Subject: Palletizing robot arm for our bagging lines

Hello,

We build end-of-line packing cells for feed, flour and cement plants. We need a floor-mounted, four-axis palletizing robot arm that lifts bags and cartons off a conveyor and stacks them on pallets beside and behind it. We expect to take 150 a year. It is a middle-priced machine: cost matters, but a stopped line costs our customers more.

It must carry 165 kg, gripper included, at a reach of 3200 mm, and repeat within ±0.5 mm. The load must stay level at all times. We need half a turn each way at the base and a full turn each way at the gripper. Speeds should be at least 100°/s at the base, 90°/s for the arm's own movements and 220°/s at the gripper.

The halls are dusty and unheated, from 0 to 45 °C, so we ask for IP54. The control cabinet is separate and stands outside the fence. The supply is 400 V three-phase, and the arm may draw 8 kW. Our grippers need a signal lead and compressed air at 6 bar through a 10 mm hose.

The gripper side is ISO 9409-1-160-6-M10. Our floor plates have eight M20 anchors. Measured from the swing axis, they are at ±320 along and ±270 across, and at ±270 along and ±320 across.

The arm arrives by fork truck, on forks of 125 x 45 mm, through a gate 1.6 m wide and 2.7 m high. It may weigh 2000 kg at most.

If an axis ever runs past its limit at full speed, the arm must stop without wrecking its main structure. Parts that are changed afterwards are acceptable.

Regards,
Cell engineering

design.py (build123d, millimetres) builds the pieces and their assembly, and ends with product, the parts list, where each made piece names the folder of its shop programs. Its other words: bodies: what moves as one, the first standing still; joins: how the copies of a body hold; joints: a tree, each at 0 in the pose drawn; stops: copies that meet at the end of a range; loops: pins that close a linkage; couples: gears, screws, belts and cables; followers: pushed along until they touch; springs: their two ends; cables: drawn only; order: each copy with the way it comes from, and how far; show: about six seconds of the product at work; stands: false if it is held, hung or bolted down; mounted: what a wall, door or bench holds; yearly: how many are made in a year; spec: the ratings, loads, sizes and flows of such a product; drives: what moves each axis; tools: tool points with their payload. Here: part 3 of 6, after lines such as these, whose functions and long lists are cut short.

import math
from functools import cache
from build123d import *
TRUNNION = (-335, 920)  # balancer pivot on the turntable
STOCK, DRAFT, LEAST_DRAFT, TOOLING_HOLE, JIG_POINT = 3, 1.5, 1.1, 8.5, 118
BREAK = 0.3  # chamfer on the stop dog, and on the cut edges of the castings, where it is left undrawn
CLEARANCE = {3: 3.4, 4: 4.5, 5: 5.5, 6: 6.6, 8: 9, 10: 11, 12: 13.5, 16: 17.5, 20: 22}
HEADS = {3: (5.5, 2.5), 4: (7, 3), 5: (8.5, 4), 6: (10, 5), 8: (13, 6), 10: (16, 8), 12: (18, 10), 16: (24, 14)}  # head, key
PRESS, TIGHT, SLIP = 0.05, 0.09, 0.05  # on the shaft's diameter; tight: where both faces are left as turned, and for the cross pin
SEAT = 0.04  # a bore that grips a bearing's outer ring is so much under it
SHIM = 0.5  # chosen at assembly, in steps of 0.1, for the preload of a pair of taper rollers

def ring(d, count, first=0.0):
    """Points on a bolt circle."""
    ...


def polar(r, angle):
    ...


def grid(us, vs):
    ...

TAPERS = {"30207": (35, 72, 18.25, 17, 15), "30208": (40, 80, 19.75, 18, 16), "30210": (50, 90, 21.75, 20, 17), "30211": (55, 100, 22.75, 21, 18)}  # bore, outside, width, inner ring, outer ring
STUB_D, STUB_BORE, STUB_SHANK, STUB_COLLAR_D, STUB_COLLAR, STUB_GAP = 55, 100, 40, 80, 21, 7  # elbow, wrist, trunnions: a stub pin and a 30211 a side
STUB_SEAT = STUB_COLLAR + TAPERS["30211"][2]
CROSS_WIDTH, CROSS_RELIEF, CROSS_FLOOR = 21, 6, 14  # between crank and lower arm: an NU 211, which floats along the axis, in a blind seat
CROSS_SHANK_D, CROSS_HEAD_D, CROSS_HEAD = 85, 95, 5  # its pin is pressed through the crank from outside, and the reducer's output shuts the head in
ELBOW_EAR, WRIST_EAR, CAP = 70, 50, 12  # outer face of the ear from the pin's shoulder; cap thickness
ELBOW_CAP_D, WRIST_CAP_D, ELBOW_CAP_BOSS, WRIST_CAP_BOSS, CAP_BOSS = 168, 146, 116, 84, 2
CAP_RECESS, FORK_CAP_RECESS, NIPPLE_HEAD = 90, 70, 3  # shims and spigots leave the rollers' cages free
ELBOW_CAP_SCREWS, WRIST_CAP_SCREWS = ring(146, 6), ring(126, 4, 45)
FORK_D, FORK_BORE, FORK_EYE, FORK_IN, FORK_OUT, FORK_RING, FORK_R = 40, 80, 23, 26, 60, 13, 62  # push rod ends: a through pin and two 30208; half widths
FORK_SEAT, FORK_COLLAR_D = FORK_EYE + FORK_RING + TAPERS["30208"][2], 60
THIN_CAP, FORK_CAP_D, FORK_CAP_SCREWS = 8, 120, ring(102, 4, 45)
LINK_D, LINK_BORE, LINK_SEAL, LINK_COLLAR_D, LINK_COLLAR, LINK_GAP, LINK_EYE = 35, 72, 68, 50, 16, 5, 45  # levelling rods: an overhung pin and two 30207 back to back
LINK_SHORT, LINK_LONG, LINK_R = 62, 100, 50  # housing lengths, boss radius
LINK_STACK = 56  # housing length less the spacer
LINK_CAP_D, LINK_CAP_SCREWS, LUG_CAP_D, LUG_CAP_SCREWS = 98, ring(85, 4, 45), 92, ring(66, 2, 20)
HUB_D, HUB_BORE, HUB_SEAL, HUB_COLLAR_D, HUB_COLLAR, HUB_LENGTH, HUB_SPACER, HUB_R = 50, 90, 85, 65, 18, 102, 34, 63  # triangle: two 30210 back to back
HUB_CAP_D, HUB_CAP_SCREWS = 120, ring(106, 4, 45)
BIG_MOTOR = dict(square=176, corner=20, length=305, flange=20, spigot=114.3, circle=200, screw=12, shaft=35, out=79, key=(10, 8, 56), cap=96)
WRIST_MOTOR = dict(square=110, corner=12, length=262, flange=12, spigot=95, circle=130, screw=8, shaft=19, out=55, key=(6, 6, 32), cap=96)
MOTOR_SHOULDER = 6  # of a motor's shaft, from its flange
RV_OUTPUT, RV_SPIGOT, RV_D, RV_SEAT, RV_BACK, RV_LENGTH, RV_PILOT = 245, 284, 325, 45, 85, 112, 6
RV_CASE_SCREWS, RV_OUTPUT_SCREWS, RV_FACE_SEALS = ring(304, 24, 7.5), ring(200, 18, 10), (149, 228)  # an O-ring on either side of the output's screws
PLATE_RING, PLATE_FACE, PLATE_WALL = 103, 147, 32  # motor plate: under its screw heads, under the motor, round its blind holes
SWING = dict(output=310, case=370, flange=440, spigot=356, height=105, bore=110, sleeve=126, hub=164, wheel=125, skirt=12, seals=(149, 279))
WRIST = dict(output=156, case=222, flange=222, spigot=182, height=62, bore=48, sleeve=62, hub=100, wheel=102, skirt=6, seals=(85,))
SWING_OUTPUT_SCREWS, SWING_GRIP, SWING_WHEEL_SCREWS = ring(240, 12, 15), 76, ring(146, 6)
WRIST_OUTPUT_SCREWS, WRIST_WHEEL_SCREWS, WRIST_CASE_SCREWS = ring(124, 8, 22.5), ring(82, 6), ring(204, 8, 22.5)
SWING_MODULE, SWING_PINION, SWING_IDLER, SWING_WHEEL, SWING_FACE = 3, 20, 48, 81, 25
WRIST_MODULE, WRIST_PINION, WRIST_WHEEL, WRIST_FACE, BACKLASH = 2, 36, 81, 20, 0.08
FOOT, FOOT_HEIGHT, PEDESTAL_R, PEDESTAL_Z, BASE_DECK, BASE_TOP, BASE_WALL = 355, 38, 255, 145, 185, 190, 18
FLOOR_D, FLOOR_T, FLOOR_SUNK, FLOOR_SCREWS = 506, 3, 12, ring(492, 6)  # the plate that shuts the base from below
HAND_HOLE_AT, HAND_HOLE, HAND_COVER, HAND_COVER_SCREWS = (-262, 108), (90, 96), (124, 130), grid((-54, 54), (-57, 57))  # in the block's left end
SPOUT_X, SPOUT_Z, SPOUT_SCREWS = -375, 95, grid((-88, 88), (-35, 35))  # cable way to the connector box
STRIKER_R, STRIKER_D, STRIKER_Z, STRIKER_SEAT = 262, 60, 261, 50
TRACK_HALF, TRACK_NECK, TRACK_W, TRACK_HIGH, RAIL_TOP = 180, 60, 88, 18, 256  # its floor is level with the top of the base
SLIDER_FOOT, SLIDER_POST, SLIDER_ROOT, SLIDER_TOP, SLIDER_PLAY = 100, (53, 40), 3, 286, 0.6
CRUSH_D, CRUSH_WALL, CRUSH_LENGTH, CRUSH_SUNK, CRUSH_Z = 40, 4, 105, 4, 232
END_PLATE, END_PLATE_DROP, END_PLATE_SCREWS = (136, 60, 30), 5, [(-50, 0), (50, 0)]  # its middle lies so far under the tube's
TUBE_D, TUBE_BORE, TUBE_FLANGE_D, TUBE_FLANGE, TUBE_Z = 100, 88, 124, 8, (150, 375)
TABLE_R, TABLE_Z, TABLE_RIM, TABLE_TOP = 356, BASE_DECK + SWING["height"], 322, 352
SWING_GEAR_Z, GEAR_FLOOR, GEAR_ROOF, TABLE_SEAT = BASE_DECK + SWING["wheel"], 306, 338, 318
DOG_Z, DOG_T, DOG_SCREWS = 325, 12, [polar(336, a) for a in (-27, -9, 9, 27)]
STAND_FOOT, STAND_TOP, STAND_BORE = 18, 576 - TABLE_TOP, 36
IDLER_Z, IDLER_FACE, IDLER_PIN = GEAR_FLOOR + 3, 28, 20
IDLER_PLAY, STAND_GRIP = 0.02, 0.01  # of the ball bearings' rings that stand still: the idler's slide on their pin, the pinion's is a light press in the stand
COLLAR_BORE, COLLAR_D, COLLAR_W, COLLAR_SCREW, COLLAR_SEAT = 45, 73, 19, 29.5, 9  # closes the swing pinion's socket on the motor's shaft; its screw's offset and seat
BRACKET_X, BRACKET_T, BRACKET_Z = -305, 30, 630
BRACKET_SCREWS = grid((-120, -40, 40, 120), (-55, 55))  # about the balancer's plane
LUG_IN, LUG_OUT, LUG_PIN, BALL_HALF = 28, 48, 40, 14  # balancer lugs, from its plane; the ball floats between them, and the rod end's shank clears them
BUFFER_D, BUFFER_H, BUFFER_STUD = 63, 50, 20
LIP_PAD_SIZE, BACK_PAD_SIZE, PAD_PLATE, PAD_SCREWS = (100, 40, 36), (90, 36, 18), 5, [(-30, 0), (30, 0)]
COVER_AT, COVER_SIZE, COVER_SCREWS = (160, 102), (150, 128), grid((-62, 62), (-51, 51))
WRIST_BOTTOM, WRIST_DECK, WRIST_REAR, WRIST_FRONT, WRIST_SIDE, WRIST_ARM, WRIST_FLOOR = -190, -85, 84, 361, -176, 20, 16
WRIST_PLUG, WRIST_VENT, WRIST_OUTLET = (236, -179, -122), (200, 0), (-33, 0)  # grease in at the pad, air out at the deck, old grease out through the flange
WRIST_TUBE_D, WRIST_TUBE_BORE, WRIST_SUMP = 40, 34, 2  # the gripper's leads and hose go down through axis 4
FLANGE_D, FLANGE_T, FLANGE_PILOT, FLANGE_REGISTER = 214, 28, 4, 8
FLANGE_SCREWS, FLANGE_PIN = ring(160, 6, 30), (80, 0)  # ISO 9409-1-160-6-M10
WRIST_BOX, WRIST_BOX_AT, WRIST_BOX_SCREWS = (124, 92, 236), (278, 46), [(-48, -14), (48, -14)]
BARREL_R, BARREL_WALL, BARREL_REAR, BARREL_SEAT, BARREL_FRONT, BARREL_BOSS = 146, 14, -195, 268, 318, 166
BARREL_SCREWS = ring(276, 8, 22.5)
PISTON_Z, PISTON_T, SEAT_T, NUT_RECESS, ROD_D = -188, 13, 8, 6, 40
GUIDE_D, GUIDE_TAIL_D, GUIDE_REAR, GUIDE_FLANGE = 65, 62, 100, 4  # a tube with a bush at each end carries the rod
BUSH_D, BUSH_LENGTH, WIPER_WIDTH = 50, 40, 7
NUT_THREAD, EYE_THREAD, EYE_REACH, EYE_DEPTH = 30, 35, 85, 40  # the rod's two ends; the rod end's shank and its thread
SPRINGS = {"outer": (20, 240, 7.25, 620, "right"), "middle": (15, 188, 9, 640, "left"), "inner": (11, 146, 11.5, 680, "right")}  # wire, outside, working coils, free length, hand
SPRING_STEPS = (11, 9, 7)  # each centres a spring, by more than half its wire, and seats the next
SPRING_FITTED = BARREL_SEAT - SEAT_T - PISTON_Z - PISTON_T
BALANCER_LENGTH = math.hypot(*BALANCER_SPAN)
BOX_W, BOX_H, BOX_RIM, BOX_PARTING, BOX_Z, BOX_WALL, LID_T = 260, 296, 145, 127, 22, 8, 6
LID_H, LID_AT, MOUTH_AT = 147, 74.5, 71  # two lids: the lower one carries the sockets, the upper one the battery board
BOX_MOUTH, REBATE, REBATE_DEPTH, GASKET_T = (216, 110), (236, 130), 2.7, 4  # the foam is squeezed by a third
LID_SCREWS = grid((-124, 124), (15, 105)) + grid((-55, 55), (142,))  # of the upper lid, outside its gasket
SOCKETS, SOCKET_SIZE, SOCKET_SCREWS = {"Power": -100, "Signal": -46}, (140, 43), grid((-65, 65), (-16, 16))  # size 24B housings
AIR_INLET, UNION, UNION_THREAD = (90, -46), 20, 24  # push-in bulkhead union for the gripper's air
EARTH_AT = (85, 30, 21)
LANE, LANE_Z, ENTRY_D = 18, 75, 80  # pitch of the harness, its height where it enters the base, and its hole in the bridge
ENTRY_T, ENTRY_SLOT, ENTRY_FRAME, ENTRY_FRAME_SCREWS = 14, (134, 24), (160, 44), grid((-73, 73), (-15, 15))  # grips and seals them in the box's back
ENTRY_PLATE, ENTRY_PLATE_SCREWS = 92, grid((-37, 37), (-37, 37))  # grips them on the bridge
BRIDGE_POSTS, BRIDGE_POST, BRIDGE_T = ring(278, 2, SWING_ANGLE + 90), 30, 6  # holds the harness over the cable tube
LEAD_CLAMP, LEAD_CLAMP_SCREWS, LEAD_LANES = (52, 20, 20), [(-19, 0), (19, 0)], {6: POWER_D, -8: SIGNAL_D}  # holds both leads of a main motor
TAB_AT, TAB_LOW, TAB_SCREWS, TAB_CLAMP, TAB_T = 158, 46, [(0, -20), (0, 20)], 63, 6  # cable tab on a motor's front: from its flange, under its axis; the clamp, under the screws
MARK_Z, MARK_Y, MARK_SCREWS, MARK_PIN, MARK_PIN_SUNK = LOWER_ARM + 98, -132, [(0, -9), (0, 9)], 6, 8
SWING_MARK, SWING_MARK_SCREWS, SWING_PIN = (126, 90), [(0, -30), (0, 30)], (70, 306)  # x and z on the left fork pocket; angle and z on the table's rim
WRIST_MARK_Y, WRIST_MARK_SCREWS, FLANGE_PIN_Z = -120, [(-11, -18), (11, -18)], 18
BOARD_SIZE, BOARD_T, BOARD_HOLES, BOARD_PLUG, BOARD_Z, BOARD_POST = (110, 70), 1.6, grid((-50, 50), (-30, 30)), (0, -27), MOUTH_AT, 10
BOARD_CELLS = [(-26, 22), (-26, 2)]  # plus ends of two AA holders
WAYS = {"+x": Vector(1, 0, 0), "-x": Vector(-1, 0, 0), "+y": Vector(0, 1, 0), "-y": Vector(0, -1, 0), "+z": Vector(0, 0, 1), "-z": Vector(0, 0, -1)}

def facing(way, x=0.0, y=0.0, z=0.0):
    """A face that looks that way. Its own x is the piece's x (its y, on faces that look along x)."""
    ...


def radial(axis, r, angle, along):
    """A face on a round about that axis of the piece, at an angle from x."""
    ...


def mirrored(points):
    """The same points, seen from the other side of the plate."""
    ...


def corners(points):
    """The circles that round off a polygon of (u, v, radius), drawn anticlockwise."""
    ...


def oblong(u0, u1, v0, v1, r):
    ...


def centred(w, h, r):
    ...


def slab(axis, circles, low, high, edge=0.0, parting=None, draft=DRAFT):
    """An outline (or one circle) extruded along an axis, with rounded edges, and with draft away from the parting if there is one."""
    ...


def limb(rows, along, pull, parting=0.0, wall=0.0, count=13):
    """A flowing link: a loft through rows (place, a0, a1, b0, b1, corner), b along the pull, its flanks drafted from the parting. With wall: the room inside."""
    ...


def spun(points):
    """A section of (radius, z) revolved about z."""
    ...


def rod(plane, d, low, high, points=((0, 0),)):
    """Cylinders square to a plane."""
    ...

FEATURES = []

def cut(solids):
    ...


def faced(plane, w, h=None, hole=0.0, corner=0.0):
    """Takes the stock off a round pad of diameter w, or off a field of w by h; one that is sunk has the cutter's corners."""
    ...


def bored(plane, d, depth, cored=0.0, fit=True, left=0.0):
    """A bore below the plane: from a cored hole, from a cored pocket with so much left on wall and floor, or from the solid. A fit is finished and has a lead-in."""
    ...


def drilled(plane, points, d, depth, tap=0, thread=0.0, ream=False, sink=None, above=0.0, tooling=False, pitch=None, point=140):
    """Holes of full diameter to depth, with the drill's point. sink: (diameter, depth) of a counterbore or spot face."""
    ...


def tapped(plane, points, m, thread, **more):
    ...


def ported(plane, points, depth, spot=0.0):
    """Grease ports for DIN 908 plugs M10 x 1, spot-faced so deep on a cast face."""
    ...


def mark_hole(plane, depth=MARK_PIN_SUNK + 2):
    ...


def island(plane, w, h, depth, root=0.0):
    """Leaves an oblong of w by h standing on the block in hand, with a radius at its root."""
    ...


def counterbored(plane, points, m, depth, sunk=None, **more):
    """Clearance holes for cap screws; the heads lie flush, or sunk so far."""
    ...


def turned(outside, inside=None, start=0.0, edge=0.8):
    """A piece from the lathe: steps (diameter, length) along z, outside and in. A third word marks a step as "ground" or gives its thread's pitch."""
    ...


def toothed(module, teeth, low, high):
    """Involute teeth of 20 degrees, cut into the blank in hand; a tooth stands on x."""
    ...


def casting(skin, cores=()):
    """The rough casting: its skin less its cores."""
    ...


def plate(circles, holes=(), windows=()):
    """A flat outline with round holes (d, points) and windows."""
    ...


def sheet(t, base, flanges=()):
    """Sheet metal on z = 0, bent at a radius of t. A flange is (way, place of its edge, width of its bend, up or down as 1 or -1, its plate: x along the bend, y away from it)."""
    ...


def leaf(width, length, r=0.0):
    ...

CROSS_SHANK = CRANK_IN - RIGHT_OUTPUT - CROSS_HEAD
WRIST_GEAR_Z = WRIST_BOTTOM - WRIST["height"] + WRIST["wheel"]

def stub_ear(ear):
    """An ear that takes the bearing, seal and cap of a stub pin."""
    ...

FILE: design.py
# ================================================================ balancer
@cache
def barrel_skin():
    front = BARREL_SEAT + 20
    with BuildPart() as skin:
        add(spun([(0, BARREL_REAR - STOCK), (BARREL_R + 2, BARREL_REAR - STOCK), (BARREL_R - 3, 0), (BARREL_R - 5, front - 30), (BARREL_R - 12, front - 12),
                  (BARREL_R - 30, front), (66, front + 6), (50, front + 14), (48, BARREL_FRONT + STOCK), (0, BARREL_FRONT + STOCK)]))
        add(slab("y", [(0, 0, 48)], -BARREL_BOSS - STOCK, BARREL_BOSS + STOCK))
        add([Rot(s * 90, 0, 0) * spun([(0, 100), (78, 100), (64, 128), (53, 144), (46, BARREL_BOSS - 6), (0, BARREL_BOSS - 6)]) for s in (1, -1)])  # the bosses' blends
    return skin.part


def barrel_cores():
    r, nose = BARREL_R - 4 - BARREL_WALL, GUIDE_D / 2 - STOCK
    return [spun([(0, BARREL_REAR - 70), (r, BARREL_REAR - 70), (r, BARREL_SEAT - 20), (r - 6, BARREL_SEAT), (nose, BARREL_SEAT), (nose, BARREL_FRONT + 50), (0, BARREL_FRONT + 50)]).fuse(
        slab("y", [(0, 0, STUB_D / 2 - STOCK)], -BARREL_BOSS - 40, BARREL_BOSS + 40))]


def make_barrel():
    with BuildPart() as barrel:
        casting(barrel_skin(), barrel_cores())
        rear, front = facing("-z", z=BARREL_REAR), facing("+z", z=BARREL_FRONT)
        faced(rear, 2 * BARREL_R + 8, hole=2 * (BARREL_R - 4 - BARREL_WALL))
        tapped(rear, BARREL_SCREWS, 8, 20)
        faced(front, 102, hole=GUIDE_D - 2 * STOCK)
        bored(front, GUIDE_D, BARREL_FRONT - BARREL_SEAT + 1, cored=GUIDE_D - 2 * STOCK)
        for way in ("+y", "-y"):
            boss = facing(way, y=WAYS[way].Y * BARREL_BOSS)
            faced(boss, 100)
            bored(boss, STUB_D, 44, cored=STUB_D - 2 * STOCK)
    return barrel.part


BRACKET_SEAT = (BRACKET_X - TRUNNION[0], BRACKET_Z - TRUNNION[1])


@cache
def balancer_bracket_skin():
    """From the trunnion axis, y from the balancer's plane, with draft along x."""
    (x, z), inner, outer = BRACKET_SEAT, BARREL_BOSS + STUB_GAP, BARREL_BOSS + WRIST_EAR
    side = [(z - 80, -10, x - 4), (z, -36, x - 4), (z + 110, -62, x), (-60, -66, 48), (0, -66, 58)]  # z, from x, to x
    with BuildPart() as skin:
        for s in (1, -1):
            add(limb([(up, *sorted((s * inner, s * (outer - 11))), x0, x1, 6) for up, x0, x1 in side], "z", "x", count=9))
            add(slab("y", [(0, 0, 74)], -outer - 10, outer + 10) & slab("x", oblong(*sorted((s * (inner - 1), s * (outer + STOCK))), -90, 90, 3), -80, 80, 0, 0, LEAST_DRAFT))
        add(slab("x", oblong(9 - outer, outer - 9, z - 86, z + 86, 12), x - BRACKET_T, x - 2, 3, 0))
        add(slab("x", oblong(-160, 160, z - 78, z + 78, 14), x - 10, x + STOCK, 0, 0))
    return skin.part


def balancer_bracket_cores():
    return [slab("y", [(0, 0, STUB_BORE / 2 - STOCK)], *sorted((s * (BARREL_BOSS - 30), s * (BARREL_BOSS + WRIST_EAR + 40)))) for s in (1, -1)]


def make_balancer_bracket():
    x, z = BRACKET_SEAT
    with BuildPart() as bracket:
        casting(balancer_bracket_skin(), balancer_bracket_cores())
        for way in ("+y", "-y"):
            drilled(facing(way, y=WAYS[way].Y * (BARREL_BOSS + WRIST_EAR - 11)), [(u, WAYS[way].Y * v) for u, v in ((-42, 105), (22, 105), (-18, 250))], TOOLING_HOLE, WRIST_EAR - 11 - STUB_GAP + 3, tooling=True)
            stub_ear(facing(way, y=WAYS[way].Y * (BARREL_BOSS + WRIST_EAR)))
        faced(facing("+x", x, 0, z), 326, 160)
        counterbored(facing("-x", x - BRACKET_T, 0, z), BRACKET_SCREWS, 16, BRACKET_T + STOCK, sunk=2)
    return bracket.part


# ================================================================ connector box (z from the base's spout to the lid, y up)
BOX_SPOUT, BOX_ENTRY = [z - BOX_Z - BOX_H / 2 for z in (SPOUT_Z, LANE_Z)]
BOX_SCREWS, BOARD_SCREWS = [(u, v + BOX_SPOUT) for u, v in SPOUT_SCREWS], [(u, v + BOARD_Z) for u, v in BOARD_HOLES]
SOCKET_HOLES = [(a, v + b) for v in SOCKETS.values() for a, b in SOCKET_SCREWS]


def connector_box_skin():
    return slab("z", centred(BOX_W, BOX_H, 8), -STOCK, BOX_RIM + STOCK, 0, BOX_PARTING)


def connector_box_cores():
    room = slab("z", centred(BOX_W - 2 * BOX_WALL, BOX_H - 2 * BOX_WALL, 10), BOX_WALL, BOX_PARTING, 4, BOX_PARTING)
    mouths = [Pos(0, v) * slab("z", centred(*BOX_MOUTH, 10), BOX_RIM - 30, BOX_RIM + 30) for v in (MOUTH_AT, -MOUTH_AT)]
    return [room.cut(slab("z", [(*EARTH_AT[:2], 9)], 0, EARTH_AT[2] + 2)).fuse(*mouths, Pos(0, BOX_ENTRY) * slab("z", centred(*ENTRY_SLOT, 8), -30, 20))]

def make_connector_box():
    with BuildPart() as box:
        casting(connector_box_skin(), connector_box_cores())
        back, rim = facing("-z"), facing("+z", z=BOX_RIM)
        for side in (1, -1):  # half by half, between the fixture's screws
            faced(facing("-z", side * BOX_W / 4), BOX_W / 2 + 4, BOX_H + 4)
        tapped(facing("+z", 0, BOX_ENTRY, BOX_WALL), ENTRY_FRAME_SCREWS, 5, BOX_WALL + 2)
        drilled(back, mirrored(BOX_SCREWS), CLEARANCE[8], BOX_WALL + 1, tooling=True)
        faced(rim, BOX_W + 4, BOX_H + 4)
        for v in (MOUTH_AT, -MOUTH_AT):
            faced(facing("+z", 0, v, BOX_RIM - REBATE_DEPTH), *REBATE, corner=10)
        tapped(rim, LID_SCREWS + mirrored(LID_SCREWS), 5, 12)
        bored(facing("+z", *EARTH_AT).offset(2), 20, 2, fit=False)  # left bare for the earth lead
        tapped(facing("+z", *EARTH_AT), [(0, 0)], 6, 12)
    return box.part


# ================================================================ turned pieces: pins, caps, spacers (z along the pivot, outward)
def make_stub_pin():
    with BuildPart() as pin:
        turned([(STUB_D + PRESS, STUB_SHANK, "ground"), (STUB_COLLAR_D, STUB_COLLAR, "ground"), (STUB_D + 0.02, TAPERS["30211"][3], "ground")], start=-STUB_SHANK)
        tapped(facing("+z", z=STUB_COLLAR + TAPERS["30211"][3]), [(0, 0)], 12, 24)  # for a puller
    return pin.part


def make_cross_pin():
    """Head, shank, the seal's land and the NU 211's seat. The head lies 0.2 under the face that the reducer is bolted to."""
    head = CROSS_HEAD - 0.2
    with BuildPart() as pin:
        turned([(CROSS_HEAD_D, head), (CROSS_SHANK_D + TIGHT, CROSS_SHANK, "ground"), (STUB_COLLAR_D, STUB_COLLAR, "ground"), (STUB_D + 0.02, CROSS_WIDTH, "ground")], start=-CROSS_SHANK - head)
    return pin.part


def stub_cap(ear, d, boss, points, m):
    """Its spigot bears on the outer ring through a shim; a grease nipple lies flush in its boss."""
    spigot = ear - STUB_SEAT - SHIM
    with BuildPart() as cap:
        turned([(STUB_BORE - SEAT - SLIP, spigot), (d, CAP - 2), (boss, 2 + CAP_BOSS)], [(CAP_RECESS, spigot + 2), (0, CAP - 2 + CAP_BOSS)], STUB_SEAT + SHIM)
        counterbored(Plane.XY.offset(ear + CAP - 2), points, m, CAP - 2, sunk=m - 2)
        tapped(Plane.XY.offset(ear + CAP + CAP_BOSS), [(0, 0)], 6, CAP + CAP_BOSS, sink=(14, NIPPLE_HEAD))
    return cap.part


def make_elbow_cap():
    return stub_cap(ELBOW_EAR, ELBOW_CAP_D, ELBOW_CAP_BOSS, ELBOW_CAP_SCREWS, 8)


def make_pivot_cap():
    return stub_cap(WRIST_EAR, WRIST_CAP_D, WRIST_CAP_BOSS, WRIST_CAP_SCREWS, 6)


def journal(d, seats, nut):
    """Bearing seats, then the relief and fine thread of their lock nut."""
    return [(d + 0.03, seats - 1, "ground"), (d - 2.4, 4), (d, nut - 1, 1.5)]


HUB_SEATS = 2 * TAPERS["30210"][2] + HUB_SPACER


def make_triangle_spindle():
    """The left elbow cap, drawn out into the triangle's axle."""
    spigot = ELBOW_EAR - STUB_SEAT - SHIM
    with BuildPart() as spindle:
        turned([(STUB_BORE - SEAT - SLIP, spigot, "ground"), (ELBOW_CAP_D, CAP), (HUB_COLLAR_D, HUB_COLLAR, "ground"), *journal(HUB_D, HUB_SEATS, 11)], [(CAP_RECESS, 6), (0, spigot + CAP + HUB_COLLAR + HUB_SEATS + 7)], STUB_SEAT + SHIM)
        counterbored(Plane.XY.offset(ELBOW_EAR + CAP), ELBOW_CAP_SCREWS, 8, CAP, sunk=8)
    return spindle.part


def link_pin(housing):
    seats = 2 * TAPERS["30207"][2] + housing - LINK_STACK
    with BuildPart() as pin:
        turned([(LINK_D + PRESS, LINK_EYE - 2, "ground"), (LINK_COLLAR_D, LINK_COLLAR, "ground"), *journal(LINK_D, seats, 8)], start=2 - LINK_EYE)
        tapped(facing("-z", z=2 - LINK_EYE), [(0, 0)], 12, 24)
    return pin.part


def make_short_link_pin():
    return link_pin(LINK_SHORT)


def make_long_link_pin():
    return link_pin(LINK_LONG)


def bushing(d, bore, length):
    with BuildPart() as bush:
        turned([(d, length)], [(bore, length)], edge=0.5)
    return bush.part


def make_short_link_spacer():
    return bushing(LINK_BORE - 0.15, 62, LINK_SHORT - LINK_STACK)


def make_long_link_spacer():
    return bushing(LINK_BORE - 0.15, 62, LINK_LONG - LINK_STACK)


def make_hub_spacer():
    return bushing(HUB_BORE - 0.15, 80, HUB_SPACER)


def make_fork_ring():
    """Between eye and bearing; the lip seal runs on it."""
    return bushing(FORK_COLLAR_D, FORK_D + 0.1, FORK_RING)


def make_idler_spacer():
    return bushing(27, IDLER_PIN + 0.2, TABLE_TOP - IDLER_Z - IDLER_FACE - 0.1)


def thin_cap(bore, spigot, recess, d, points, deep=1):
    """From the face of its housing."""
    with BuildPart() as cap:
        turned([(bore - SEAT - SLIP, spigot), (d, THIN_CAP)], [(recess, spigot + deep), (0, THIN_CAP - deep)], -spigot, 0.5)
        counterbored(Plane.XY.offset(THIN_CAP), points, 5, THIN_CAP, sunk=5)
        tapped(Plane.XY.offset(THIN_CAP), [(0, 0)], 6, THIN_CAP - deep + 2)  # for a grease nipple
    return cap.part


def make_fork_cap():
    return thin_cap(FORK_BORE, FORK_OUT - FORK_SEAT - SHIM, FORK_CAP_RECESS, FORK_CAP_D, FORK_CAP_SCREWS)


def make_link_cap():
    return thin_cap(LINK_BORE, LINK_GAP + LINK_STACK - LINK_COLLAR - TAPERS["30207"][2] - TAPERS["30207"][4], LINK_SEAL - 1, LINK_CAP_D, LINK_CAP_SCREWS, 4)


def make_hub_cap():
    return thin_cap(HUB_BORE, LINK_GAP + HUB_LENGTH - HUB_COLLAR - TAPERS["30210"][2] - HUB_SPACER - TAPERS["30210"][4], HUB_SEAL - 1, HUB_CAP_D, HUB_CAP_SCREWS, 4)


def make_lug_cap():
    with BuildPart() as cap:
        turned([(LUG_CAP_D, THIN_CAP)])
        counterbored(Plane.XY.offset(THIN_CAP), [(0, 0)], 12, THIN_CAP, sunk=3)
        drilled(Plane.XY.offset(THIN_CAP), LUG_CAP_SCREWS, CLEARANCE[6], THIN_CAP + 1)
    return cap.part


def make_pin_washer():
    return bushing(46, CLEARANCE[12], 5)


def make_fork_pin():
    """Drawn into the eye by its thread, against a bush on the eye's far side, until its collar seats."""
    half = FORK_SEAT - 2
    with BuildPart() as pin:
        turned([(FORK_D + 0.04, half + FORK_EYE, "ground"), (FORK_COLLAR_D, FORK_RING, "ground"), (FORK_D + 0.04, half - FORK_EYE - FORK_RING, "ground")], start=-half, edge=1)
        tapped(facing("-z", z=-half), [(0, 0)], 16, 28)
    return pin.part


def make_striker():
    """From the underside of the swing table, pressed in to the floor of its seat."""
    with BuildPart() as striker:
        turned([(STRIKER_D + PRESS, STRIKER_SEAT + TABLE_Z - STRIKER_Z, "ground")], start=STRIKER_Z - TABLE_Z, edge=1)
    return striker.part


def make_stop_slider():
    """Its long foot runs greased under the lips of the base's T-slot; the striker meets its post, and the post a crush tube."""
    foot, high = TRACK_HIGH - SLIDER_PLAY, SLIDER_TOP - BASE_TOP
    with BuildPart() as slider:
        Box(TRACK_W + 4, SLIDER_FOOT + 4, high, align=(Align.CENTER, Align.CENTER, Align.MIN))
        faced(facing("+z", z=high), TRACK_W + 4, SLIDER_POST[1])
        island(facing("+z", z=high), *SLIDER_POST, high - foot, SLIDER_ROOT)
        faced(facing("-z"), TRACK_W + 4, SLIDER_FOOT + 4)
        island(facing("-z"), TRACK_W - SLIDER_PLAY, SLIDER_FOOT, foot + 1)
    return slider.part


def make_end_plate():
    """From the end of the rails; the crush tube's axis is its z."""
    with BuildPart() as end_plate:
        with Locations((0, -END_PLATE_DROP)):
            Box(*END_PLATE, align=(Align.CENTER, Align.CENTER, Align.MIN))
        bored(facing("-z"), CRUSH_D + 0.3, CRUSH_SUNK, fit=False)
        drilled(facing("-z"), END_PLATE_SCREWS, CLEARANCE[16], END_PLATE[2] + 1)
    return end_plate.part


def make_crush_tube():
    """Seamless and annealed, so that it folds in rings."""
    return from_section(annulus(CRUSH_D - 2 * CRUSH_WALL, CRUSH_D, 0, CRUSH_LENGTH))


# ================================================================ drives
PLATE_PLUGS, INPUT_D, PLATE_LIP = [(0, 112), (0, -112)], 55, 4


def make_motor_plate():
    """From the reducer's output face. A lip seal on the input gear keeps the grease from the motor."""
    wall = [(INPUT_D + 5, PLATE_LIP), (SEALS[INPUT_D][0], PLATE_WALL - PLATE_LIP - 5), (BIG_MOTOR["spigot"], 5)]
    with BuildPart() as motor_plate:
        turned([(RV_D, PLATE_RING - RV_BACK), (278, PLATE_FACE - PLATE_RING)], [(RV_SPIGOT, 9), (252, PLATE_FACE - RV_BACK - 9 - PLATE_WALL), *wall], RV_BACK, 1)
        drilled(Plane.XY.offset(PLATE_RING), RV_CASE_SCREWS, CLEARANCE[12], PLATE_RING - RV_BACK + 1)
        tapped(Plane.XY.offset(PLATE_FACE), ring(BIG_MOTOR["circle"], 4, 45), 12, 23)
        ported(Plane.XY.offset(PLATE_FACE), PLATE_PLUGS, PLATE_WALL + 1)  # grease in below, air out above
    return motor_plate.part


def make_cable_tube():
    low, high = TUBE_Z
    with BuildPart() as tube:
        turned([(TUBE_D + TIGHT, BASE_DECK - TUBE_FLANGE - low), (TUBE_FLANGE_D, TUBE_FLANGE), (TUBE_D, high - BASE_DECK)], [(TUBE_BORE, high - low)], low, 1.5)
    return tube.part


# The flanks of the five gears stay as hobbed and hardened, and a mesh has twice BACKLASH for it; a gear shop would grind them
def centre_gear(module, teeth, face, bore, points, m):
    with BuildPart() as gear:
        turned([(module * (teeth + 2), face)], [(bore, face - m - 0.5, "ground"), (round(2 * math.hypot(*points[0])) + HEADS[m][0] + 5, m + 0.5)], edge=0.5)
        drilled(Plane.XY.offset(face - m - 0.5), points, CLEARANCE[m], face - m)
        toothed(module, teeth, 0, face)
    return gear.part


def make_swing_centre_gear():
    return centre_gear(SWING_MODULE, SWING_WHEEL, SWING_FACE, SWING["sleeve"], SWING_WHEEL_SCREWS, 8)


def make_wrist_centre_gear():
    return centre_gear(WRIST_MODULE, WRIST_WHEEL, WRIST_FACE, WRIST["sleeve"], WRIST_WHEEL_SCREWS, 6)


def make_swing_idler():
    """It hangs on its two bearings by a shoulder."""
    with BuildPart() as gear:
        turned([(SWING_MODULE * (SWING_IDLER + 2), IDLER_FACE), (60, 4)], [(47 - 0.02, IDLER_FACE, "ground"), (42, 4)], edge=0.5)
        toothed(SWING_MODULE, SWING_IDLER, 0, IDLER_FACE)
    return gear.part


def make_idler_pin():
    with BuildPart() as pin:
        turned([(IDLER_PIN + 0.03, 10), (26, IDLER_Z - GEAR_FLOOR), (IDLER_PIN - IDLER_PLAY, IDLER_FACE), (IDLER_PIN - SLIP, TABLE_TOP + 14 - IDLER_Z - IDLER_FACE)], start=-10, edge=0.5)
    return pin.part


SWING_PINION_LENGTH = TABLE_TOP + STAND_TOP - MOTOR_SHOULDER - IDLER_Z


def keyway(motor, z, length):
    """The way for a motor's key, along z on the side of x."""
    w, h, _ = motor["key"]
    return Solid.make_box(motor["shaft"] / 2 + h * 0.4 + 0.4, w, length, Plane((0, -w / 2, z)))


def make_swing_pinion():
    """A pinion on a long shaft, whose slotted socket takes the motor's shaft and key. A collar at its mouth draws the socket shut on both."""
    neck, seat = TABLE_TOP - IDLER_Z - IDLER_FACE, STAND_BORE - 12
    top, socket, w = SWING_PINION_LENGTH, BIG_MOTOR["out"] - MOTOR_SHOULDER + 3, BIG_MOTOR["key"][0] + 0.1
    with BuildPart() as pinion:
        turned([(SWING_MODULE * (SWING_PINION + 2), IDLER_FACE), (48, neck), (55, seat, "ground"), (50.01, 14, "ground"), (49, top - IDLER_FACE - neck - seat - 14 - COLLAR_W), (COLLAR_BORE - 0.02, COLLAR_W, "ground")],
               [(0, top - socket), (BIG_MOTOR["shaft"], socket, "ground")], edge=0.5)
        FEATURES.append(dict(kind="slot", plane=facing("+x", 24.5, 0, top), w=w, length=socket - 8, depth=9))
        cut([slab("x", [(0, top + 10, w / 2), (0, top - socket + 8, w / 2)], 15.5, 30)])
        toothed(SWING_MODULE, SWING_PINION, 0, IDLER_FACE)
    return pinion.part


WRIST_PINION_LENGTH = WRIST_DECK - MOTOR_SHOULDER - WRIST_GEAR_Z + 1
WRIST_PINION_SINK = WRIST_PINION_LENGTH - WRIST_MOTOR["out"] + MOTOR_SHOULDER - 1


def make_wrist_pinion():
    with BuildPart() as pinion:
        turned([(WRIST_MODULE * (WRIST_PINION + 2), WRIST_FACE + 2), (36, WRIST_PINION_LENGTH - WRIST_FACE - 2)], [(30, WRIST_PINION_SINK), (WRIST_MOTOR["shaft"], WRIST_PINION_LENGTH - WRIST_PINION_SINK, "ground")], edge=0.5)
        way = keyway(WRIST_MOTOR, 0, WRIST_PINION_LENGTH)
        FEATURES.append(dict(kind="keyway", w=WRIST_MOTOR["key"][0], to=way.bounding_box().max.X, low=0, high=WRIST_PINION_LENGTH))
        cut([way])
        toothed(WRIST_MODULE, WRIST_PINION, 0, WRIST_FACE + 2)
    return pinion.part


def make_pinion_washer():
    with BuildPart() as washer:
        turned([(28, 5)])
        drilled(facing("+z", z=5), [(0, 0)], CLEARANCE[6], 20)
    return washer.part


FLANGE_PIN_SEAT = radial("z", FLANGE_D / 2, -90, FLANGE_PIN_Z)


def make_tool_flange():
    """From its face: ISO 9409-1-160-6-M10, with the 200 h8 rim and 100 H7 register of that standard."""
    face, web = facing("-z"), FLANGE_T - FLANGE_REGISTER - WRIST_SUMP
    with BuildPart() as flange:
        turned([(200, 8), (FLANGE_D, FLANGE_T - 8 + FLANGE_PILOT)], [(100, FLANGE_REGISTER), (WRIST_TUBE_D, web), (80, WRIST_SUMP), (WRIST["output"], FLANGE_PILOT)], edge=1)
        drilled(face, FLANGE_SCREWS, TOOLING_HOLE, FLANGE_T + FLANGE_PILOT + 1, tooling=True)
        counterbored(face, WRIST_OUTPUT_SCREWS, 10, FLANGE_T, sunk=12)
        tapped(face, FLANGE_SCREWS, 10, 18)
        drilled(face, [FLANGE_PIN], 10, 12, ream=True)
        ported(face.offset(-FLANGE_REGISTER), [WRIST_OUTLET], web + 2, 4)
        mark_hole(FLANGE_PIN_SEAT)
    return flange.part


def make_wrist_tube():
    """From the flange's face; it turns with the flange, and keeps the grease from the gripper's leads."""
    seat, length = FLANGE_T - FLANGE_REGISTER - WRIST_SUMP, WRIST_DECK + STOCK + 4 - WRIST_BOTTOM + WRIST["height"] + FLANGE_T - FLANGE_REGISTER
    with BuildPart() as tube:
        turned([(WRIST_TUBE_D + TIGHT, seat), (WRIST_TUBE_D + 5, WRIST_SUMP), (WRIST_TUBE_D, length - seat - WRIST_SUMP)], [(WRIST_TUBE_BORE, length)], FLANGE_REGISTER)
    return tube.part


# ================================================================ balancer inside
def make_barrel_cover():
    with BuildPart() as cover:
        turned([(2 * BARREL_R + 2, 14), (2 * (BARREL_R - 5 - BARREL_WALL), 4)], [(0, 10), (100, 8)], BARREL_REAR - 14, 1.5)
        drilled(facing("-z", z=BARREL_REAR - 14), BARREL_SCREWS, CLEARANCE[8], 15)
        ported(facing("-z", z=BARREL_REAR - 14), [(0, 0)], 16)  # for the breather; a jack screw in its place takes the springs' pull off the pin
    return cover.part


def spring_steps():
    return [(d - 2 * wire - 1, high) for (wire, d, *_), high in zip(SPRINGS.values(), SPRING_STEPS)]


PISTON_HUB, SEAT_HUB, PISTON_BORE = PISTON_T + sum(SPRING_STEPS), SEAT_T + sum(SPRING_STEPS), 32
SPRING_RISE = {which: sum(SPRING_STEPS[:k]) for k, which in enumerate(SPRINGS)}


def make_piston():
    with BuildPart() as piston:
        turned([(242, PISTON_T), *spring_steps()], [(64, NUT_RECESS), (PISTON_BORE, PISTON_HUB - NUT_RECESS)])
    return piston.part


def make_spring_seat():
    with BuildPart() as seat:
        turned([(242, SEAT_T), *spring_steps()], [(GUIDE_TAIL_D + 0.2, SEAT_HUB)])
    return seat.part


def make_balancer_rod():
    """Its running face is ground 0.14 under size, and the chrome brings it to d8, which leaves play in the front bush when the barrel's nose has closed it."""
    shaft = BALANCER_LENGTH - EYE_REACH - PISTON_Z - PISTON_HUB
    with BuildPart() as balancer_rod:
        turned([(NUT_THREAD, 12, 1.5), (NUT_THREAD - 2.4, 4), (PISTON_BORE + PRESS, PISTON_HUB - NUT_RECESS - 1, "ground"), (ROD_D - 0.14, shaft, "ground"), (EYE_THREAD - 2.4, 4), (EYE_THREAD, EYE_DEPTH - 5, 1.5)], start=PISTON_Z + NUT_RECESS - 15)
    return balancer_rod.part


def make_rod_guide():
    """Pressed into the barrel's nose. Its bushes stand 175 apart, and it centres the spring seat."""
    length, front = BARREL_FRONT + GUIDE_FLANGE - GUIDE_REAR, BUSH_LENGTH + WIPER_WIDTH
    with BuildPart() as guide:
        turned([(GUIDE_TAIL_D, BARREL_SEAT - GUIDE_REAR), (GUIDE_D + TIGHT, BARREL_FRONT - BARREL_SEAT), (76, GUIDE_FLANGE)], [(BUSH_D, BUSH_LENGTH), (ROD_D + 4, length - BUSH_LENGTH - front), (BUSH_D, front)], GUIDE_REAR)
    return guide.part


def make_balancer_pin():
    """From the outer face of the lugs, where its screw draws it to the cap. The rod end's ball finds its own place along it, so the rod takes no side load."""
    with BuildPart() as pin:
        turned([(LUG_PIN - 0.03, 2 * LUG_OUT, "ground")], start=-2 * LUG_OUT, edge=1)
        tapped(facing("+z"), [(0, 0)], 12, 24)
    return pin.part


def spring_length(which):
    return SPRING_FITTED - 2 * SPRING_RISE[which]


def spring(which):
    wire, d, *_ = SPRINGS[which]
    with BuildPart() as coil:
        add(spun([(d / 2 - wire, 0), (d / 2, 0), (d / 2, spring_length(which)), (d / 2 - wire, spring_length(which))]))
    return coil.part


def make_outer_spring():
    return spring("outer")


def make_middle_spring():
    return spring("middle")


def make_inner_spring():
    return spring("inner")


# ================================================================ sheet metal and the board
def make_stop_dog():
    """An arc on the swing table's rim with a nose, which works the zone switches of the user's cell."""
    (ex, ey), (ix, iy), (nx, ny) = polar(362, 33), polar(312, 33), polar(362, 9)
    with BuildPart() as dog:
        with BuildSketch() as flat:
            with BuildLine():
                ThreePointArc((ix, iy), (312, 0), (ix, -iy))
                Line((ix, -iy), (ex, -ey))
                RadiusArc((ex, -ey), (nx, -ny), -362)
                Polyline((nx, -ny), (412, -24), (412, 24), (nx, ny))
                RadiusArc((nx, ny), (ex, ey), -362)
                Line((ex, ey), (ix, iy))
            make_face()
            fillet(flat.vertices(), 6)
            with Locations(*DOG_SCREWS, (386, 0)):
                Circle(6, mode=Mode.SUBTRACT)
        sheet(DOG_T, flat.face())
        chamfer([edge for side in dog.faces().filter_by(Plane.XY) for edge in side.outer_wire().edges()], BREAK)
    return dog.part


def make_side_cover():
    with BuildPart() as cover:
        sheet(3, plate(centred(*COVER_SIZE, 15), [(CLEARANCE[5], COVER_SCREWS)]))
    return cover.part


def make_zero_mark():
    with BuildPart() as mark:
        sheet(6, plate(corners([(14, -19, 4), (14, 14, 4), (0, 30, 1), (-14, 14, 4), (-14, -19, 4)]), [(CLEARANCE[6], MARK_SCREWS)]))
    return mark.part


def make_swing_mark():
    """Its y points down, as it stands on the base."""
    tip = SWING_MARK[1] - SWING_PIN[1] + MARK_PIN
    with BuildPart() as mark:
        sheet(6, plate(corners([(36, 46, 4), (-36, 46, 4), (-36, -60, 30), (-14, tip + 20, 4), (0, tip, 1), (14, tip + 20, 4), (36, -60, 30)]), [(CLEARANCE[6], SWING_MARK_SCREWS)]))
    return mark.part


def make_wrist_mark():
    drop = WRIST["height"] + FLANGE_T - FLANGE_PIN_Z - MARK_PIN - 5
    with BuildPart() as mark:
        finger = plate([(20, 0, 0), (17, 14, 3), (0, drop - 1, 1), (-17, 14, 3), (-20, 0, 0)])
        sheet(3, plate([(20, 0, 0), (-20, 0, 0), (-16, -24, 4), (16, -24, 4)], [(CLEARANCE[5], WRIST_MARK_SCREWS)]), [("+y", 0, 40, 1, finger)])
    return mark.part


def make_floor_plate():
    """The harness lies on it; its two small holes drain the base."""
    with BuildPart() as floor:
        with BuildSketch() as flat:
            Circle(FLOOR_D / 2)
            with Locations(*FLOOR_SCREWS, (-100, 150), (100, 150)):
                Circle(CLEARANCE[6] / 2, mode=Mode.SUBTRACT)
        sheet(FLOOR_T, flat.face())
    return floor.part


def make_hand_cover():
    with BuildPart() as cover:
        sheet(3, plate(centred(*HAND_COVER, 8), [(CLEARANCE[6], HAND_COVER_SCREWS)]))
    return cover.part


def make_cable_tab():
    """It hangs along its x, and carries the clamp for its motor's leads on its back."""
    with BuildPart() as tab:
        sheet(TAB_T, plate([(-4, 28, 6), (-4, -28, 6), (TAB_CLAMP + 8, -22, 12), (TAB_CLAMP + 22, 0, 16), (TAB_CLAMP + 8, 22, 12)], [(CLEARANCE[5], TAB_SCREWS)]))
        tapped(facing("-z", TAB_CLAMP), LEAD_CLAMP_SCREWS, 5, TAB_T + 2)
    return tab.part


def lid_outline(side):
    return oblong(-BOX_W / 2, BOX_W / 2, side * LID_AT - LID_H / 2, side * LID_AT + LID_H / 2, 8)


def make_box_lid():
    with BuildPart() as lid:
        sheet(LID_T, plate(lid_outline(-1), [(UNION + 0.5, [AIR_INLET])], [oblong(-57, 57, v - 17, v + 17, 3) for v in SOCKETS.values()]))
        drilled(Plane.XY.offset(LID_T), mirrored(LID_SCREWS), CLEARANCE[5], LID_T + 1)
        tapped(Plane.XY.offset(LID_T), SOCKET_HOLES, 4, LID_T + 1.5)
    return lid.part


def make_battery_lid():
    """The board comes out with it, on a slack lead, and the cells are changed with the power on."""
    with BuildPart() as lid:
        sheet(LID_T, plate(lid_outline(1)))
        drilled(Plane.XY.offset(LID_T), LID_SCREWS, CLEARANCE[5], LID_T + 1)
        tapped(facing("-z"), mirrored(BOARD_SCREWS), 3, LID_T + 1.5)
    return lid.part


def make_lid_gasket():
    with BuildPart() as gasket:
        sheet(GASKET_T, plate(centred(REBATE[0] - 1, REBATE[1] - 1, 10), windows=[centred(BOX_MOUTH[0] + 2, BOX_MOUTH[1] + 2, 10)]))
    return gasket.part


def make_harness_bridge():
    """Turns with the swing table, so that the harness twists in the cable tube and not at its plugs."""
    with BuildPart() as bridge:
        sheet(BRIDGE_T, plate([(*BRIDGE_POSTS[0], 12), (0, 0, 62), (*BRIDGE_POSTS[1], 12), (0, 0, 62)], [(CLEARANCE[6], BRIDGE_POSTS), (ENTRY_D, [(0, 0)])]))
        tapped(Plane.XY.offset(BRIDGE_T), ENTRY_PLATE_SCREWS, 5, BRIDGE_T + 2)
    return bridge.part


WRIST_BOX_T, GLAND = 3, 16
GLAND_HEIGHT, PORT_HEIGHT, LINES_DEPTH, AIR_DEPTH = -40, 34, 28, 64  # in the box's rear face: the glands below, the tool socket and the air union above


def make_wrist_box():
    """Its face on z = 0, y up. A shroud, open toward the wrist's wall: it holds the gripper's sealed socket and air union, and nothing bare."""
    (w, depth, h), t = WRIST_BOX, WRIST_BOX_T
    side = leaf(h - 4 * t, depth - 2 * t, 3)
    ports = [(-v, deep - 2 * t) for v, deep in grid((GLAND_HEIGHT, PORT_HEIGHT), (LINES_DEPTH, AIR_DEPTH))]
    rear = plate(side, [(GLAND + 0.3, ports[:3]), (UNION + 0.5, ports[3:])])
    foot = plate(leaf(w - 4 * t, 19, 4), [(CLEARANCE[5], [(u, -v - t) for u, v in WRIST_BOX_SCREWS])])
    with BuildPart() as box:
        sheet(t, plate(oblong(2 * t - w / 2, w / 2 - 2 * t, 2 * t - h / 2, h / 2 - 2 * t, 0)),
              [("-y", h / 2 - 2 * t, w - 4 * t, -1, foot), ("+y", h / 2 - 2 * t, w - 4 * t, 1, plate(leaf(w - 4 * t, depth - 2 * t, 3))), ("+x", w / 2 - 2 * t, h - 4 * t, 1, rear), ("-x", w / 2 - 2 * t, h - 4 * t, 1, plate(side))])
    return box.part


def make_battery_board():
    with BuildPart() as board:
        with BuildSketch():
            RectangleRounded(*BOARD_SIZE, 3)
            with Locations(*BOARD_HOLES):
                Circle(1.6, mode=Mode.SUBTRACT)
            with Locations(*BOARD_CELLS), Locations((2.75, 6), (49.25, -6)):  # for the holders' screws
                Circle(1.3, mode=Mode.SUBTRACT)
        extrude(amount=BOARD_T)
    return board.part


# ================================================================ bought pieces, to their catalogue sizes
def from_section(points):
    with BuildPart() as piece:
        add(spun(points))
    return piece.part


def annulus(bore, d, low, high):
    return [(bore / 2, low), (d / 2, low), (d / 2, high), (bore / 2, high)]


def hexagon(across, low, high):
    return Solid.extrude(Face(Wire.make_polygon([(*polar(across / math.sqrt(3), 60 * k), low) for k in range(6)])), (0, 0, high - low))


def make_screw(m, length):
    """ISO 4762."""
    head, key = HEADS[m]
    with BuildPart() as screw:
        add(spun([(0, -length), (m / 2 - 0.5, -length), (m / 2, 0.5 - length), (m / 2, 0), (head / 2, 0), (head / 2, 0.9 * m), (head / 2 - 0.1 * m, m), (0, m)]))
        cut([hexagon(key, 0.45 * m, m + 1)])
    return screw.part


def make_set_screw(m, length):
    """ISO 4026."""
    with BuildPart() as screw:
        add(spun([(0, -length), (m / 2 - 0.6, -length), (m / 2, 0.6 - length), (m / 2, 0), (0, 0)]))
        cut([hexagon(m / 2, -0.39 * length, 1)])
    return screw.part


def make_dowel(d, length):
    return from_section([(0, 0), (d / 2 - 0.6, 0), (d / 2, 1.2), (d / 2, length - 1.2), (d / 2 - 0.6, length), (0, length)])


def make_diamond_pin(d, length, shank):
    """Its head is relieved to two lands on y, so that it only clocks."""
    with BuildPart() as pin:
        add(spun([(0, 0), (d / 2 - 0.6, 0), (d / 2 + 0.015, 1.2), (d / 2 + 0.015, shank), (d / 2 - 0.005, shank), (d / 2 - 0.005, length - 1.2), (d / 2 - 0.6, length), (0, length)]))
        with BuildSketch(Plane.XY.offset(shank)):
            Circle(d)
            Polygon((0.4 * d, 0), (0, 0.65 * d), (-0.4 * d, 0), (0, -0.65 * d), mode=Mode.SUBTRACT)
        extrude(amount=length, mode=Mode.SUBTRACT)
    return pin.part


TAPER_SLOPE = math.tan(math.radians(13.9))


def make_taper_outer_ring(size):
    """Its back on z = 0; the inner ring's back lies at the bearing's width."""
    _, d, _, _, wide = TAPERS[size]
    return from_section([(0.403 * d, 0), (d / 2 - 1, 0), (d / 2, 1), (d / 2, wide), (0.403 * d + wide * TAPER_SLOPE, wide)])


def make_taper_inner_ring(size):
    """With its rollers and cage as one band."""
    bore, d, width, wide, outer = TAPERS[size]
    small, large, rib = 0.403 * d - 0.04 + 3 * TAPER_SLOPE, 0.403 * d - 0.04 + (outer - 1) * TAPER_SLOPE, bore / 2 + 0.22 * (d - bore)
    return from_section([(bore / 2, width - wide), (bore / 2 + 5, width - wide), (bore / 2 + 5, 4.5), (small, 3), (large, outer - 1), (rib, outer + 1), (rib, width), (bore / 2 + 1, width), (bore / 2, width - 1)])


BALL_BEARINGS = {"6204": (20, 47, 14), "6910": (50, 72, 12)}

SEALS = {40: (52, 7), 50: (68, 8), 55: (72, 8), 60: (80, 8), 65: (85, 10), 80: (100, 10), 100: (120, 12)}  # shaft: bore, width
O_RINGS = {85: 3, 100: 2.5, 119: 2.5, 149: 3, 177: 3, 228: 3, 279: 3, 351: 3}  # bore: cord
SHIMS = {CAP_RECESS: STUB_BORE, FORK_CAP_RECESS: FORK_BORE}  # bore: outside
WASHERS = {12: (20, 2), 16: (30, 3)}  # outside, thickness


def make_ball_ring(size, outer):
    """One ring of a sealed ball bearing; the outer one carries balls and seals."""
    bore, d, wide = BALL_BEARINGS[size]
    r = bore / 2 + 0.16 * (d - bore)
    race = [(r, 0), (r, 0.4 * wide), (r + 0.6, wide / 2), (r, 0.6 * wide), (r, wide)]
    if outer:
        return from_section([(d / 2 - 0.3, 0), (d / 2, 0.3), (d / 2, wide - 0.3), (d / 2 - 0.3, wide), *[(r + 0.04, z) for r, z in race[::-1]]])
    return from_section([(bore / 2, 0.5), (bore / 2 + 0.5, 0), *race, (bore / 2 + 0.5, wide), (bore / 2, wide - 0.5)])


def make_roller_ring(outer):
    """One ring of the NU 211; the outer one carries the rollers, drawn as one band, and the inner one has no ribs, but a lead-in for them."""
    race = 33
    if outer:
        return from_section([(race + 0.03, 4), (42.5, 4), (42.5, 0), (STUB_BORE / 2 - 1, 0), (STUB_BORE / 2, 1), (STUB_BORE / 2, CROSS_WIDTH - 1), (STUB_BORE / 2 - 1, CROSS_WIDTH), (42.5, CROSS_WIDTH), (42.5, CROSS_WIDTH - 4), (race + 0.03, CROSS_WIDTH - 4)])
    return from_section([(STUB_D / 2, 1), (STUB_D / 2 + 1, 0), (race - 1, 0), (race, 2), (race, CROSS_WIDTH - 2), (race - 1, CROSS_WIDTH), (STUB_D / 2 + 1, CROSS_WIDTH), (STUB_D / 2, CROSS_WIDTH - 1)])


def make_rod_bush():
    return from_section([(ROD_D / 2 + 0.015, 0), (BUSH_D / 2 - 1, 0), (BUSH_D / 2 + 0.01, 2), (BUSH_D / 2 + 0.01, BUSH_LENGTH), (ROD_D / 2 + 0.015, BUSH_LENGTH)])


def make_wiper():
    return from_section([(ROD_D / 2 + 1, 0), (BUSH_D / 2, 0), (BUSH_D / 2, WIPER_WIDTH), (ROD_D / 2 + 3, WIPER_WIDTH), (ROD_D / 2 + 3, 3), (ROD_D / 2 + 1.5, WIPER_WIDTH), (ROD_D / 2 - 0.09, WIPER_WIDTH)])


def make_washer(m):
    d, t = WASHERS[m]
    return from_section(annulus(m + 1, d, 0, t))


def make_shim(bore):
    return from_section(annulus(bore + 0.1, SHIMS[bore] - 0.2, 0, SHIM))


def make_seal(bore):
    """A rotary shaft seal, open toward +z."""
    d, wide = SEALS[bore]
    return from_section([(bore / 2 + 1, 0), (d / 2, 0), (d / 2, wide), (d / 2 - 2, wide), (d / 2 - 2, 2), (bore / 2 + 3, 2), (bore / 2 + 3, wide - 1), (bore / 2 + 0.8, wide - 1), (bore / 2 - 0.02, wide - 2.5)])


LOCK_NUTS = {30: (45, 14), 35: (52, 8), 50: (70, 11)}  # outside, height


def make_lock_nut(m):
    d, high = LOCK_NUTS[m]
    with BuildPart() as nut:
        add(spun([(m / 2, 0), (d / 2 - 4, 0), (d / 2, 2.5), (d / 2, high), (m / 2, high)]))
        with PolarLocations(d / 2, 4):
            Box(4, 5, 3 * high, mode=Mode.SUBTRACT)
    return nut.part


def make_o_ring(bore):
    cord = O_RINGS[bore]
    with BuildPart() as seal:
        Torus((bore + cord) / 2, cord / 2)
    return seal.part


EYE_BOLTS = {20: (30, 40, 14, 72, 40), 24: (36, 50, 18, 90, 50)}  # DIN 580: thread length, collar, its height, ring outside and inside


def make_eye_bolt(m):
    length, collar, high, outer, inner = EYE_BOLTS[m]
    with BuildPart() as bolt:
        add(spun([(0, -length), (m / 2 - 1.5, -length), (m / 2, 1.5 - length), (m / 2, 0), (collar / 2, 0), (collar / 2, 0.45 * high), (0.2 * m, high), (0, high)]))
        with Locations(Location((0, 0, outer / 2 + 1), (90, 0, 0))):
            Torus((outer + inner) / 4, (outer - inner) / 4)
    return bolt.part


def make_stop_buffer():
    r = BUFFER_D / 2
    return from_section([(0, -BUFFER_STUD), (5.5, -BUFFER_STUD), (6, 0.5 - BUFFER_STUD), (6, 0), (r, 0), (r, BUFFER_H - 3), (r - 3, BUFFER_H), (0, BUFFER_H)])


def make_stop_pad(size):
    """Its screws bear on the steel plate that it is cast on."""
    long, w, high = size
    with BuildPart() as pad:
        add(slab("z", centred(long, w, 3), 0, high))
        cut(rod(Plane.XY, CLEARANCE[6], -1, high, PAD_SCREWS) + rod(Plane.XY, 12, PAD_PLATE, high + 1, PAD_SCREWS))
    return pad.part


def make_outlet_plug():
    """Its outer end on z = 0."""
    with BuildPart() as plug:
        add(spun([(0, -10), (6.1, -10), (7, -9.1), (7, -0.9), (6.1, 0), (0, 0)]))
        cut([hexagon(7, -5, 1)])
    return plug.part


def make_grease_nipple():
    with BuildPart() as nipple:
        add([spun([(0, -5.5), (2.5, -5.5), (3, -5), (3, 1), (0, 1)]), hexagon(7, 0, NIPPLE_HEAD)])
        cut([spun([(0, 1.5), (1, 1.5), (2.8, NIPPLE_HEAD + 0.1), (0, NIPPLE_HEAD + 0.1)])])
    return nipple.part


def make_breather():
    with BuildPart() as breather:
        add([spun([(0, -6), (4.5, -6), (5, -5.5), (5, 1), (5.5, 1), (5.5, 6), (3, 8), (0, 8)]), hexagon(13, 0, 4)])
        cut(rod(Plane.XY, 5, -7, 4))
    return breather.part


def make_grease_plug():
    with BuildPart() as plug:
        add(spun([(0, -8), (4.5, -8), (5, -7.5), (5, 0), (7, 0), (7, 3), (0, 3)]))
        cut([hexagon(5, -2, 4)])
    return plug.part


def make_sealing_ring():
    return from_section(annulus(10.2, 13.9, 0, 1))


def make_key(motor, under=0.0):
    """DIN 6885 A, where it lies in the motor's shaft; its seat there is a little narrower."""
    (w, h, length), top = motor["key"], motor["shaft"] / 2 + 0.4 * motor["key"][1]
    with BuildPart() as key:
        add(slab("x", [(0, -motor["out"] + 7 + z, (w - under) / 2) for z in (w / 2, length - w / 2)], top - h, top))
    return key.part


# A servo motor: flange on z = 0, shaft toward -z, sockets on the side of -y.
def motor_sockets(motor):
    """Power and encoder: z, thread."""
    return [(motor["length"] - 80, 40) if motor is BIG_MOTOR else (motor["length"] - 72, 23), (motor["length"] - 30, 17)]


def motor_inside(motor):
    """Diameters of stator and rotor, and where the winding, the brake and the encoder end."""
    return motor["square"] - 20, 0.55 * motor["square"], 0.62 * motor["length"], 0.84 * motor["length"], motor["length"] + 14


def tab_seat(side):
    """Where a cable tab is screwed to a big motor; its x points away from the axis."""
    return Plane((side * TAB_LOW, BIG_MOTOR["square"] / 2 - 1, TAB_AT), x_dir=(side, 0, 0), z_dir=(0, 1, 0))


def make_motor_housing(motor):
    half, length, (stator, _, _, brake, encoder) = motor["square"] / 2, motor["length"], motor_inside(motor)
    flat = motor["circle"] / 2 * math.sqrt(0.5) - HEADS[motor["screw"]][0] / 2 - 4  # the corners stand back for the screws
    with BuildPart() as housing:
        add(slab("z", oblong(-half, half, -half, half, motor["corner"] / 2), 0, motor["flange"]))
        for low, high, back in ((motor["flange"], brake - 62, 1), (brake - 62, brake - 60, 2.5), (brake - 60, length, 0)):
            add([slab("z", oblong(-u, u, -v, v, 3), low, high) for u, v in ((half - back, flat - back), (flat - back, half - back))] + rod(Plane.XY, 2 * half - 6, low, high))
        add(spun([(0, -3), (motor["spigot"] / 2 - 0.5, -3), (motor["spigot"] / 2 - 0.02, -2.5), (motor["spigot"] / 2 - 0.02, 1), (0, 1)]))
        add(slab("z", [(0, 0, motor["cap"] / 2)], length - 10, length + 22, 5))
        add([rod(facing("-y", 0, 2 - half, z), m, 0, 18)[0] for z, m in motor_sockets(motor)])
        shaft, seal = motor["shaft"] / 2 + 3.05, motor["spigot"] / 2 + 2
        cut([spun([(0, -4), (shaft, -4), (shaft, 26), (stator / 2, 26), (stator / 2, brake), (shaft, brake), (shaft, brake + 14), (38, brake + 14), (38, encoder), (0, encoder)]), spun(annulus(2 * seal, 2 * seal + 7, -1, 2))])
        cut(rod(Plane.XY, CLEARANCE[motor["screw"]], -1, motor["flange"] + 1, ring(motor["circle"], 4, 45)))
        if motor is BIG_MOTOR:
            cut([hole for side in (1, -1) for hole in rod(tab_seat(side), 5, -8, 1, TAB_SCREWS)])
            add(slab("z", oblong(-22, 22, -56, 10, 6), length - 10, length + 30, 3).cut(slab("z", [(0, 0, 38)], brake, encoder)))  # the encoder's terminal box
            with Locations((0, 0, length)), PolarLocations(half - 12, 4, 45):  # the end shield's screws
                Cylinder(6.5, 6, align=(Align.CENTER, Align.CENTER, Align.MIN))
            cut([Pos(u, v) * hexagon(6, length + 2, length + 7) for u, v in ring(2 * half - 24, 4, 45)])
            cut([Rot(0, 0, a) * slab("z", oblong(u - 3, u + 3, half - 4, half + 6, 2), motor["flange"] + 10, brake - 66) for a, u in grid((0, 90, 180, 270), (-34, -12, 12, 34))])  # between its ribs
    return housing.part


def make_motor_stator(motor):
    stator, rotor, winding, _, _ = motor_inside(motor)
    return from_section([(rotor / 2 + 6, 30), (stator / 2 - 8, 30), (stator / 2 - 8, 46), (stator / 2, 46), (stator / 2, winding - 16), (stator / 2 - 8, winding - 16), (stator / 2 - 8, winding), (rotor / 2 + 6, winding),
                         (rotor / 2 + 6, winding - 16), (rotor / 2 + 0.8, winding - 16), (rotor / 2 + 0.8, 46), (rotor / 2 + 6, 46)])


def make_motor_brake(motor):
    stator, _, winding, brake, _ = motor_inside(motor)
    return from_section(annulus(motor["shaft"] + 6.2, stator - 16, winding + 10, brake))


def make_motor_encoder(motor):
    *_, brake, encoder = motor_inside(motor)
    return from_section([(6.05, brake + 14), (30, brake + 14), (30, encoder - 10), (0, encoder - 10), (0, brake + 31), (6.05, brake + 31)])


def make_motor_rotor(motor):
    _, d, winding, brake, _ = motor_inside(motor)
    r, out, end = motor["shaft"] / 2, motor["out"], 6 if motor is WRIST_MOTOR else 12
    with BuildPart() as rotor:
        add(spun([(end / 2, -out), (r - 0.5, -out), (r - 0.01, 0.5 - out), (r - 0.01, -MOTOR_SHOULDER), (r + 3, -MOTOR_SHOULDER), (r + 3, 26.05), (r + 9, 26.05), (r + 9, 46), (d / 2, 46), (d / 2, winding - 16), (r + 9, winding - 16),
                  (r + 9, winding + 9.95), (r + 3, winding + 9.95), (r + 3, brake + 13.9), (6, brake + 13.9), (6, brake + 30), (0, brake + 30), (0, 2.4 * end - out), (end / 2, 2.4 * end - out)]))
        cut([make_key(motor, 0.03)])
    return rotor.part


PLUG_TAILS = {40: (46, 68), 23: (31, 42), 17: (31, 42)}  # thread: height and length of the tail


def make_motor_plug(m):
    """A keyed angled plug: its coupling nut along z from the socket's foot, its tail toward +x."""
    high, long = PLUG_TAILS[m]
    top = high + m / 2 + 1
    with BuildPart() as plug:
        add(spun([(m / 2, 5), (m / 2 + 3, 5), (m / 2 + 3, 20), (m / 2 + 1, 21), (m / 2 + 1, top - 3), (m / 2 - 2, top), (0, top), (0, 18), (m / 2, 18)]))
        add(rod(facing("+x", z=high), m - 2, 0, long))
    return plug.part


# The solid cycloidal reducer of axes 2 and 3: its output face on z = 0. Discs, pins and cranks stay undrawn.
RV_WAIST, RV_BEARINGS, RV_BEARING = 230, (14, 75), 18
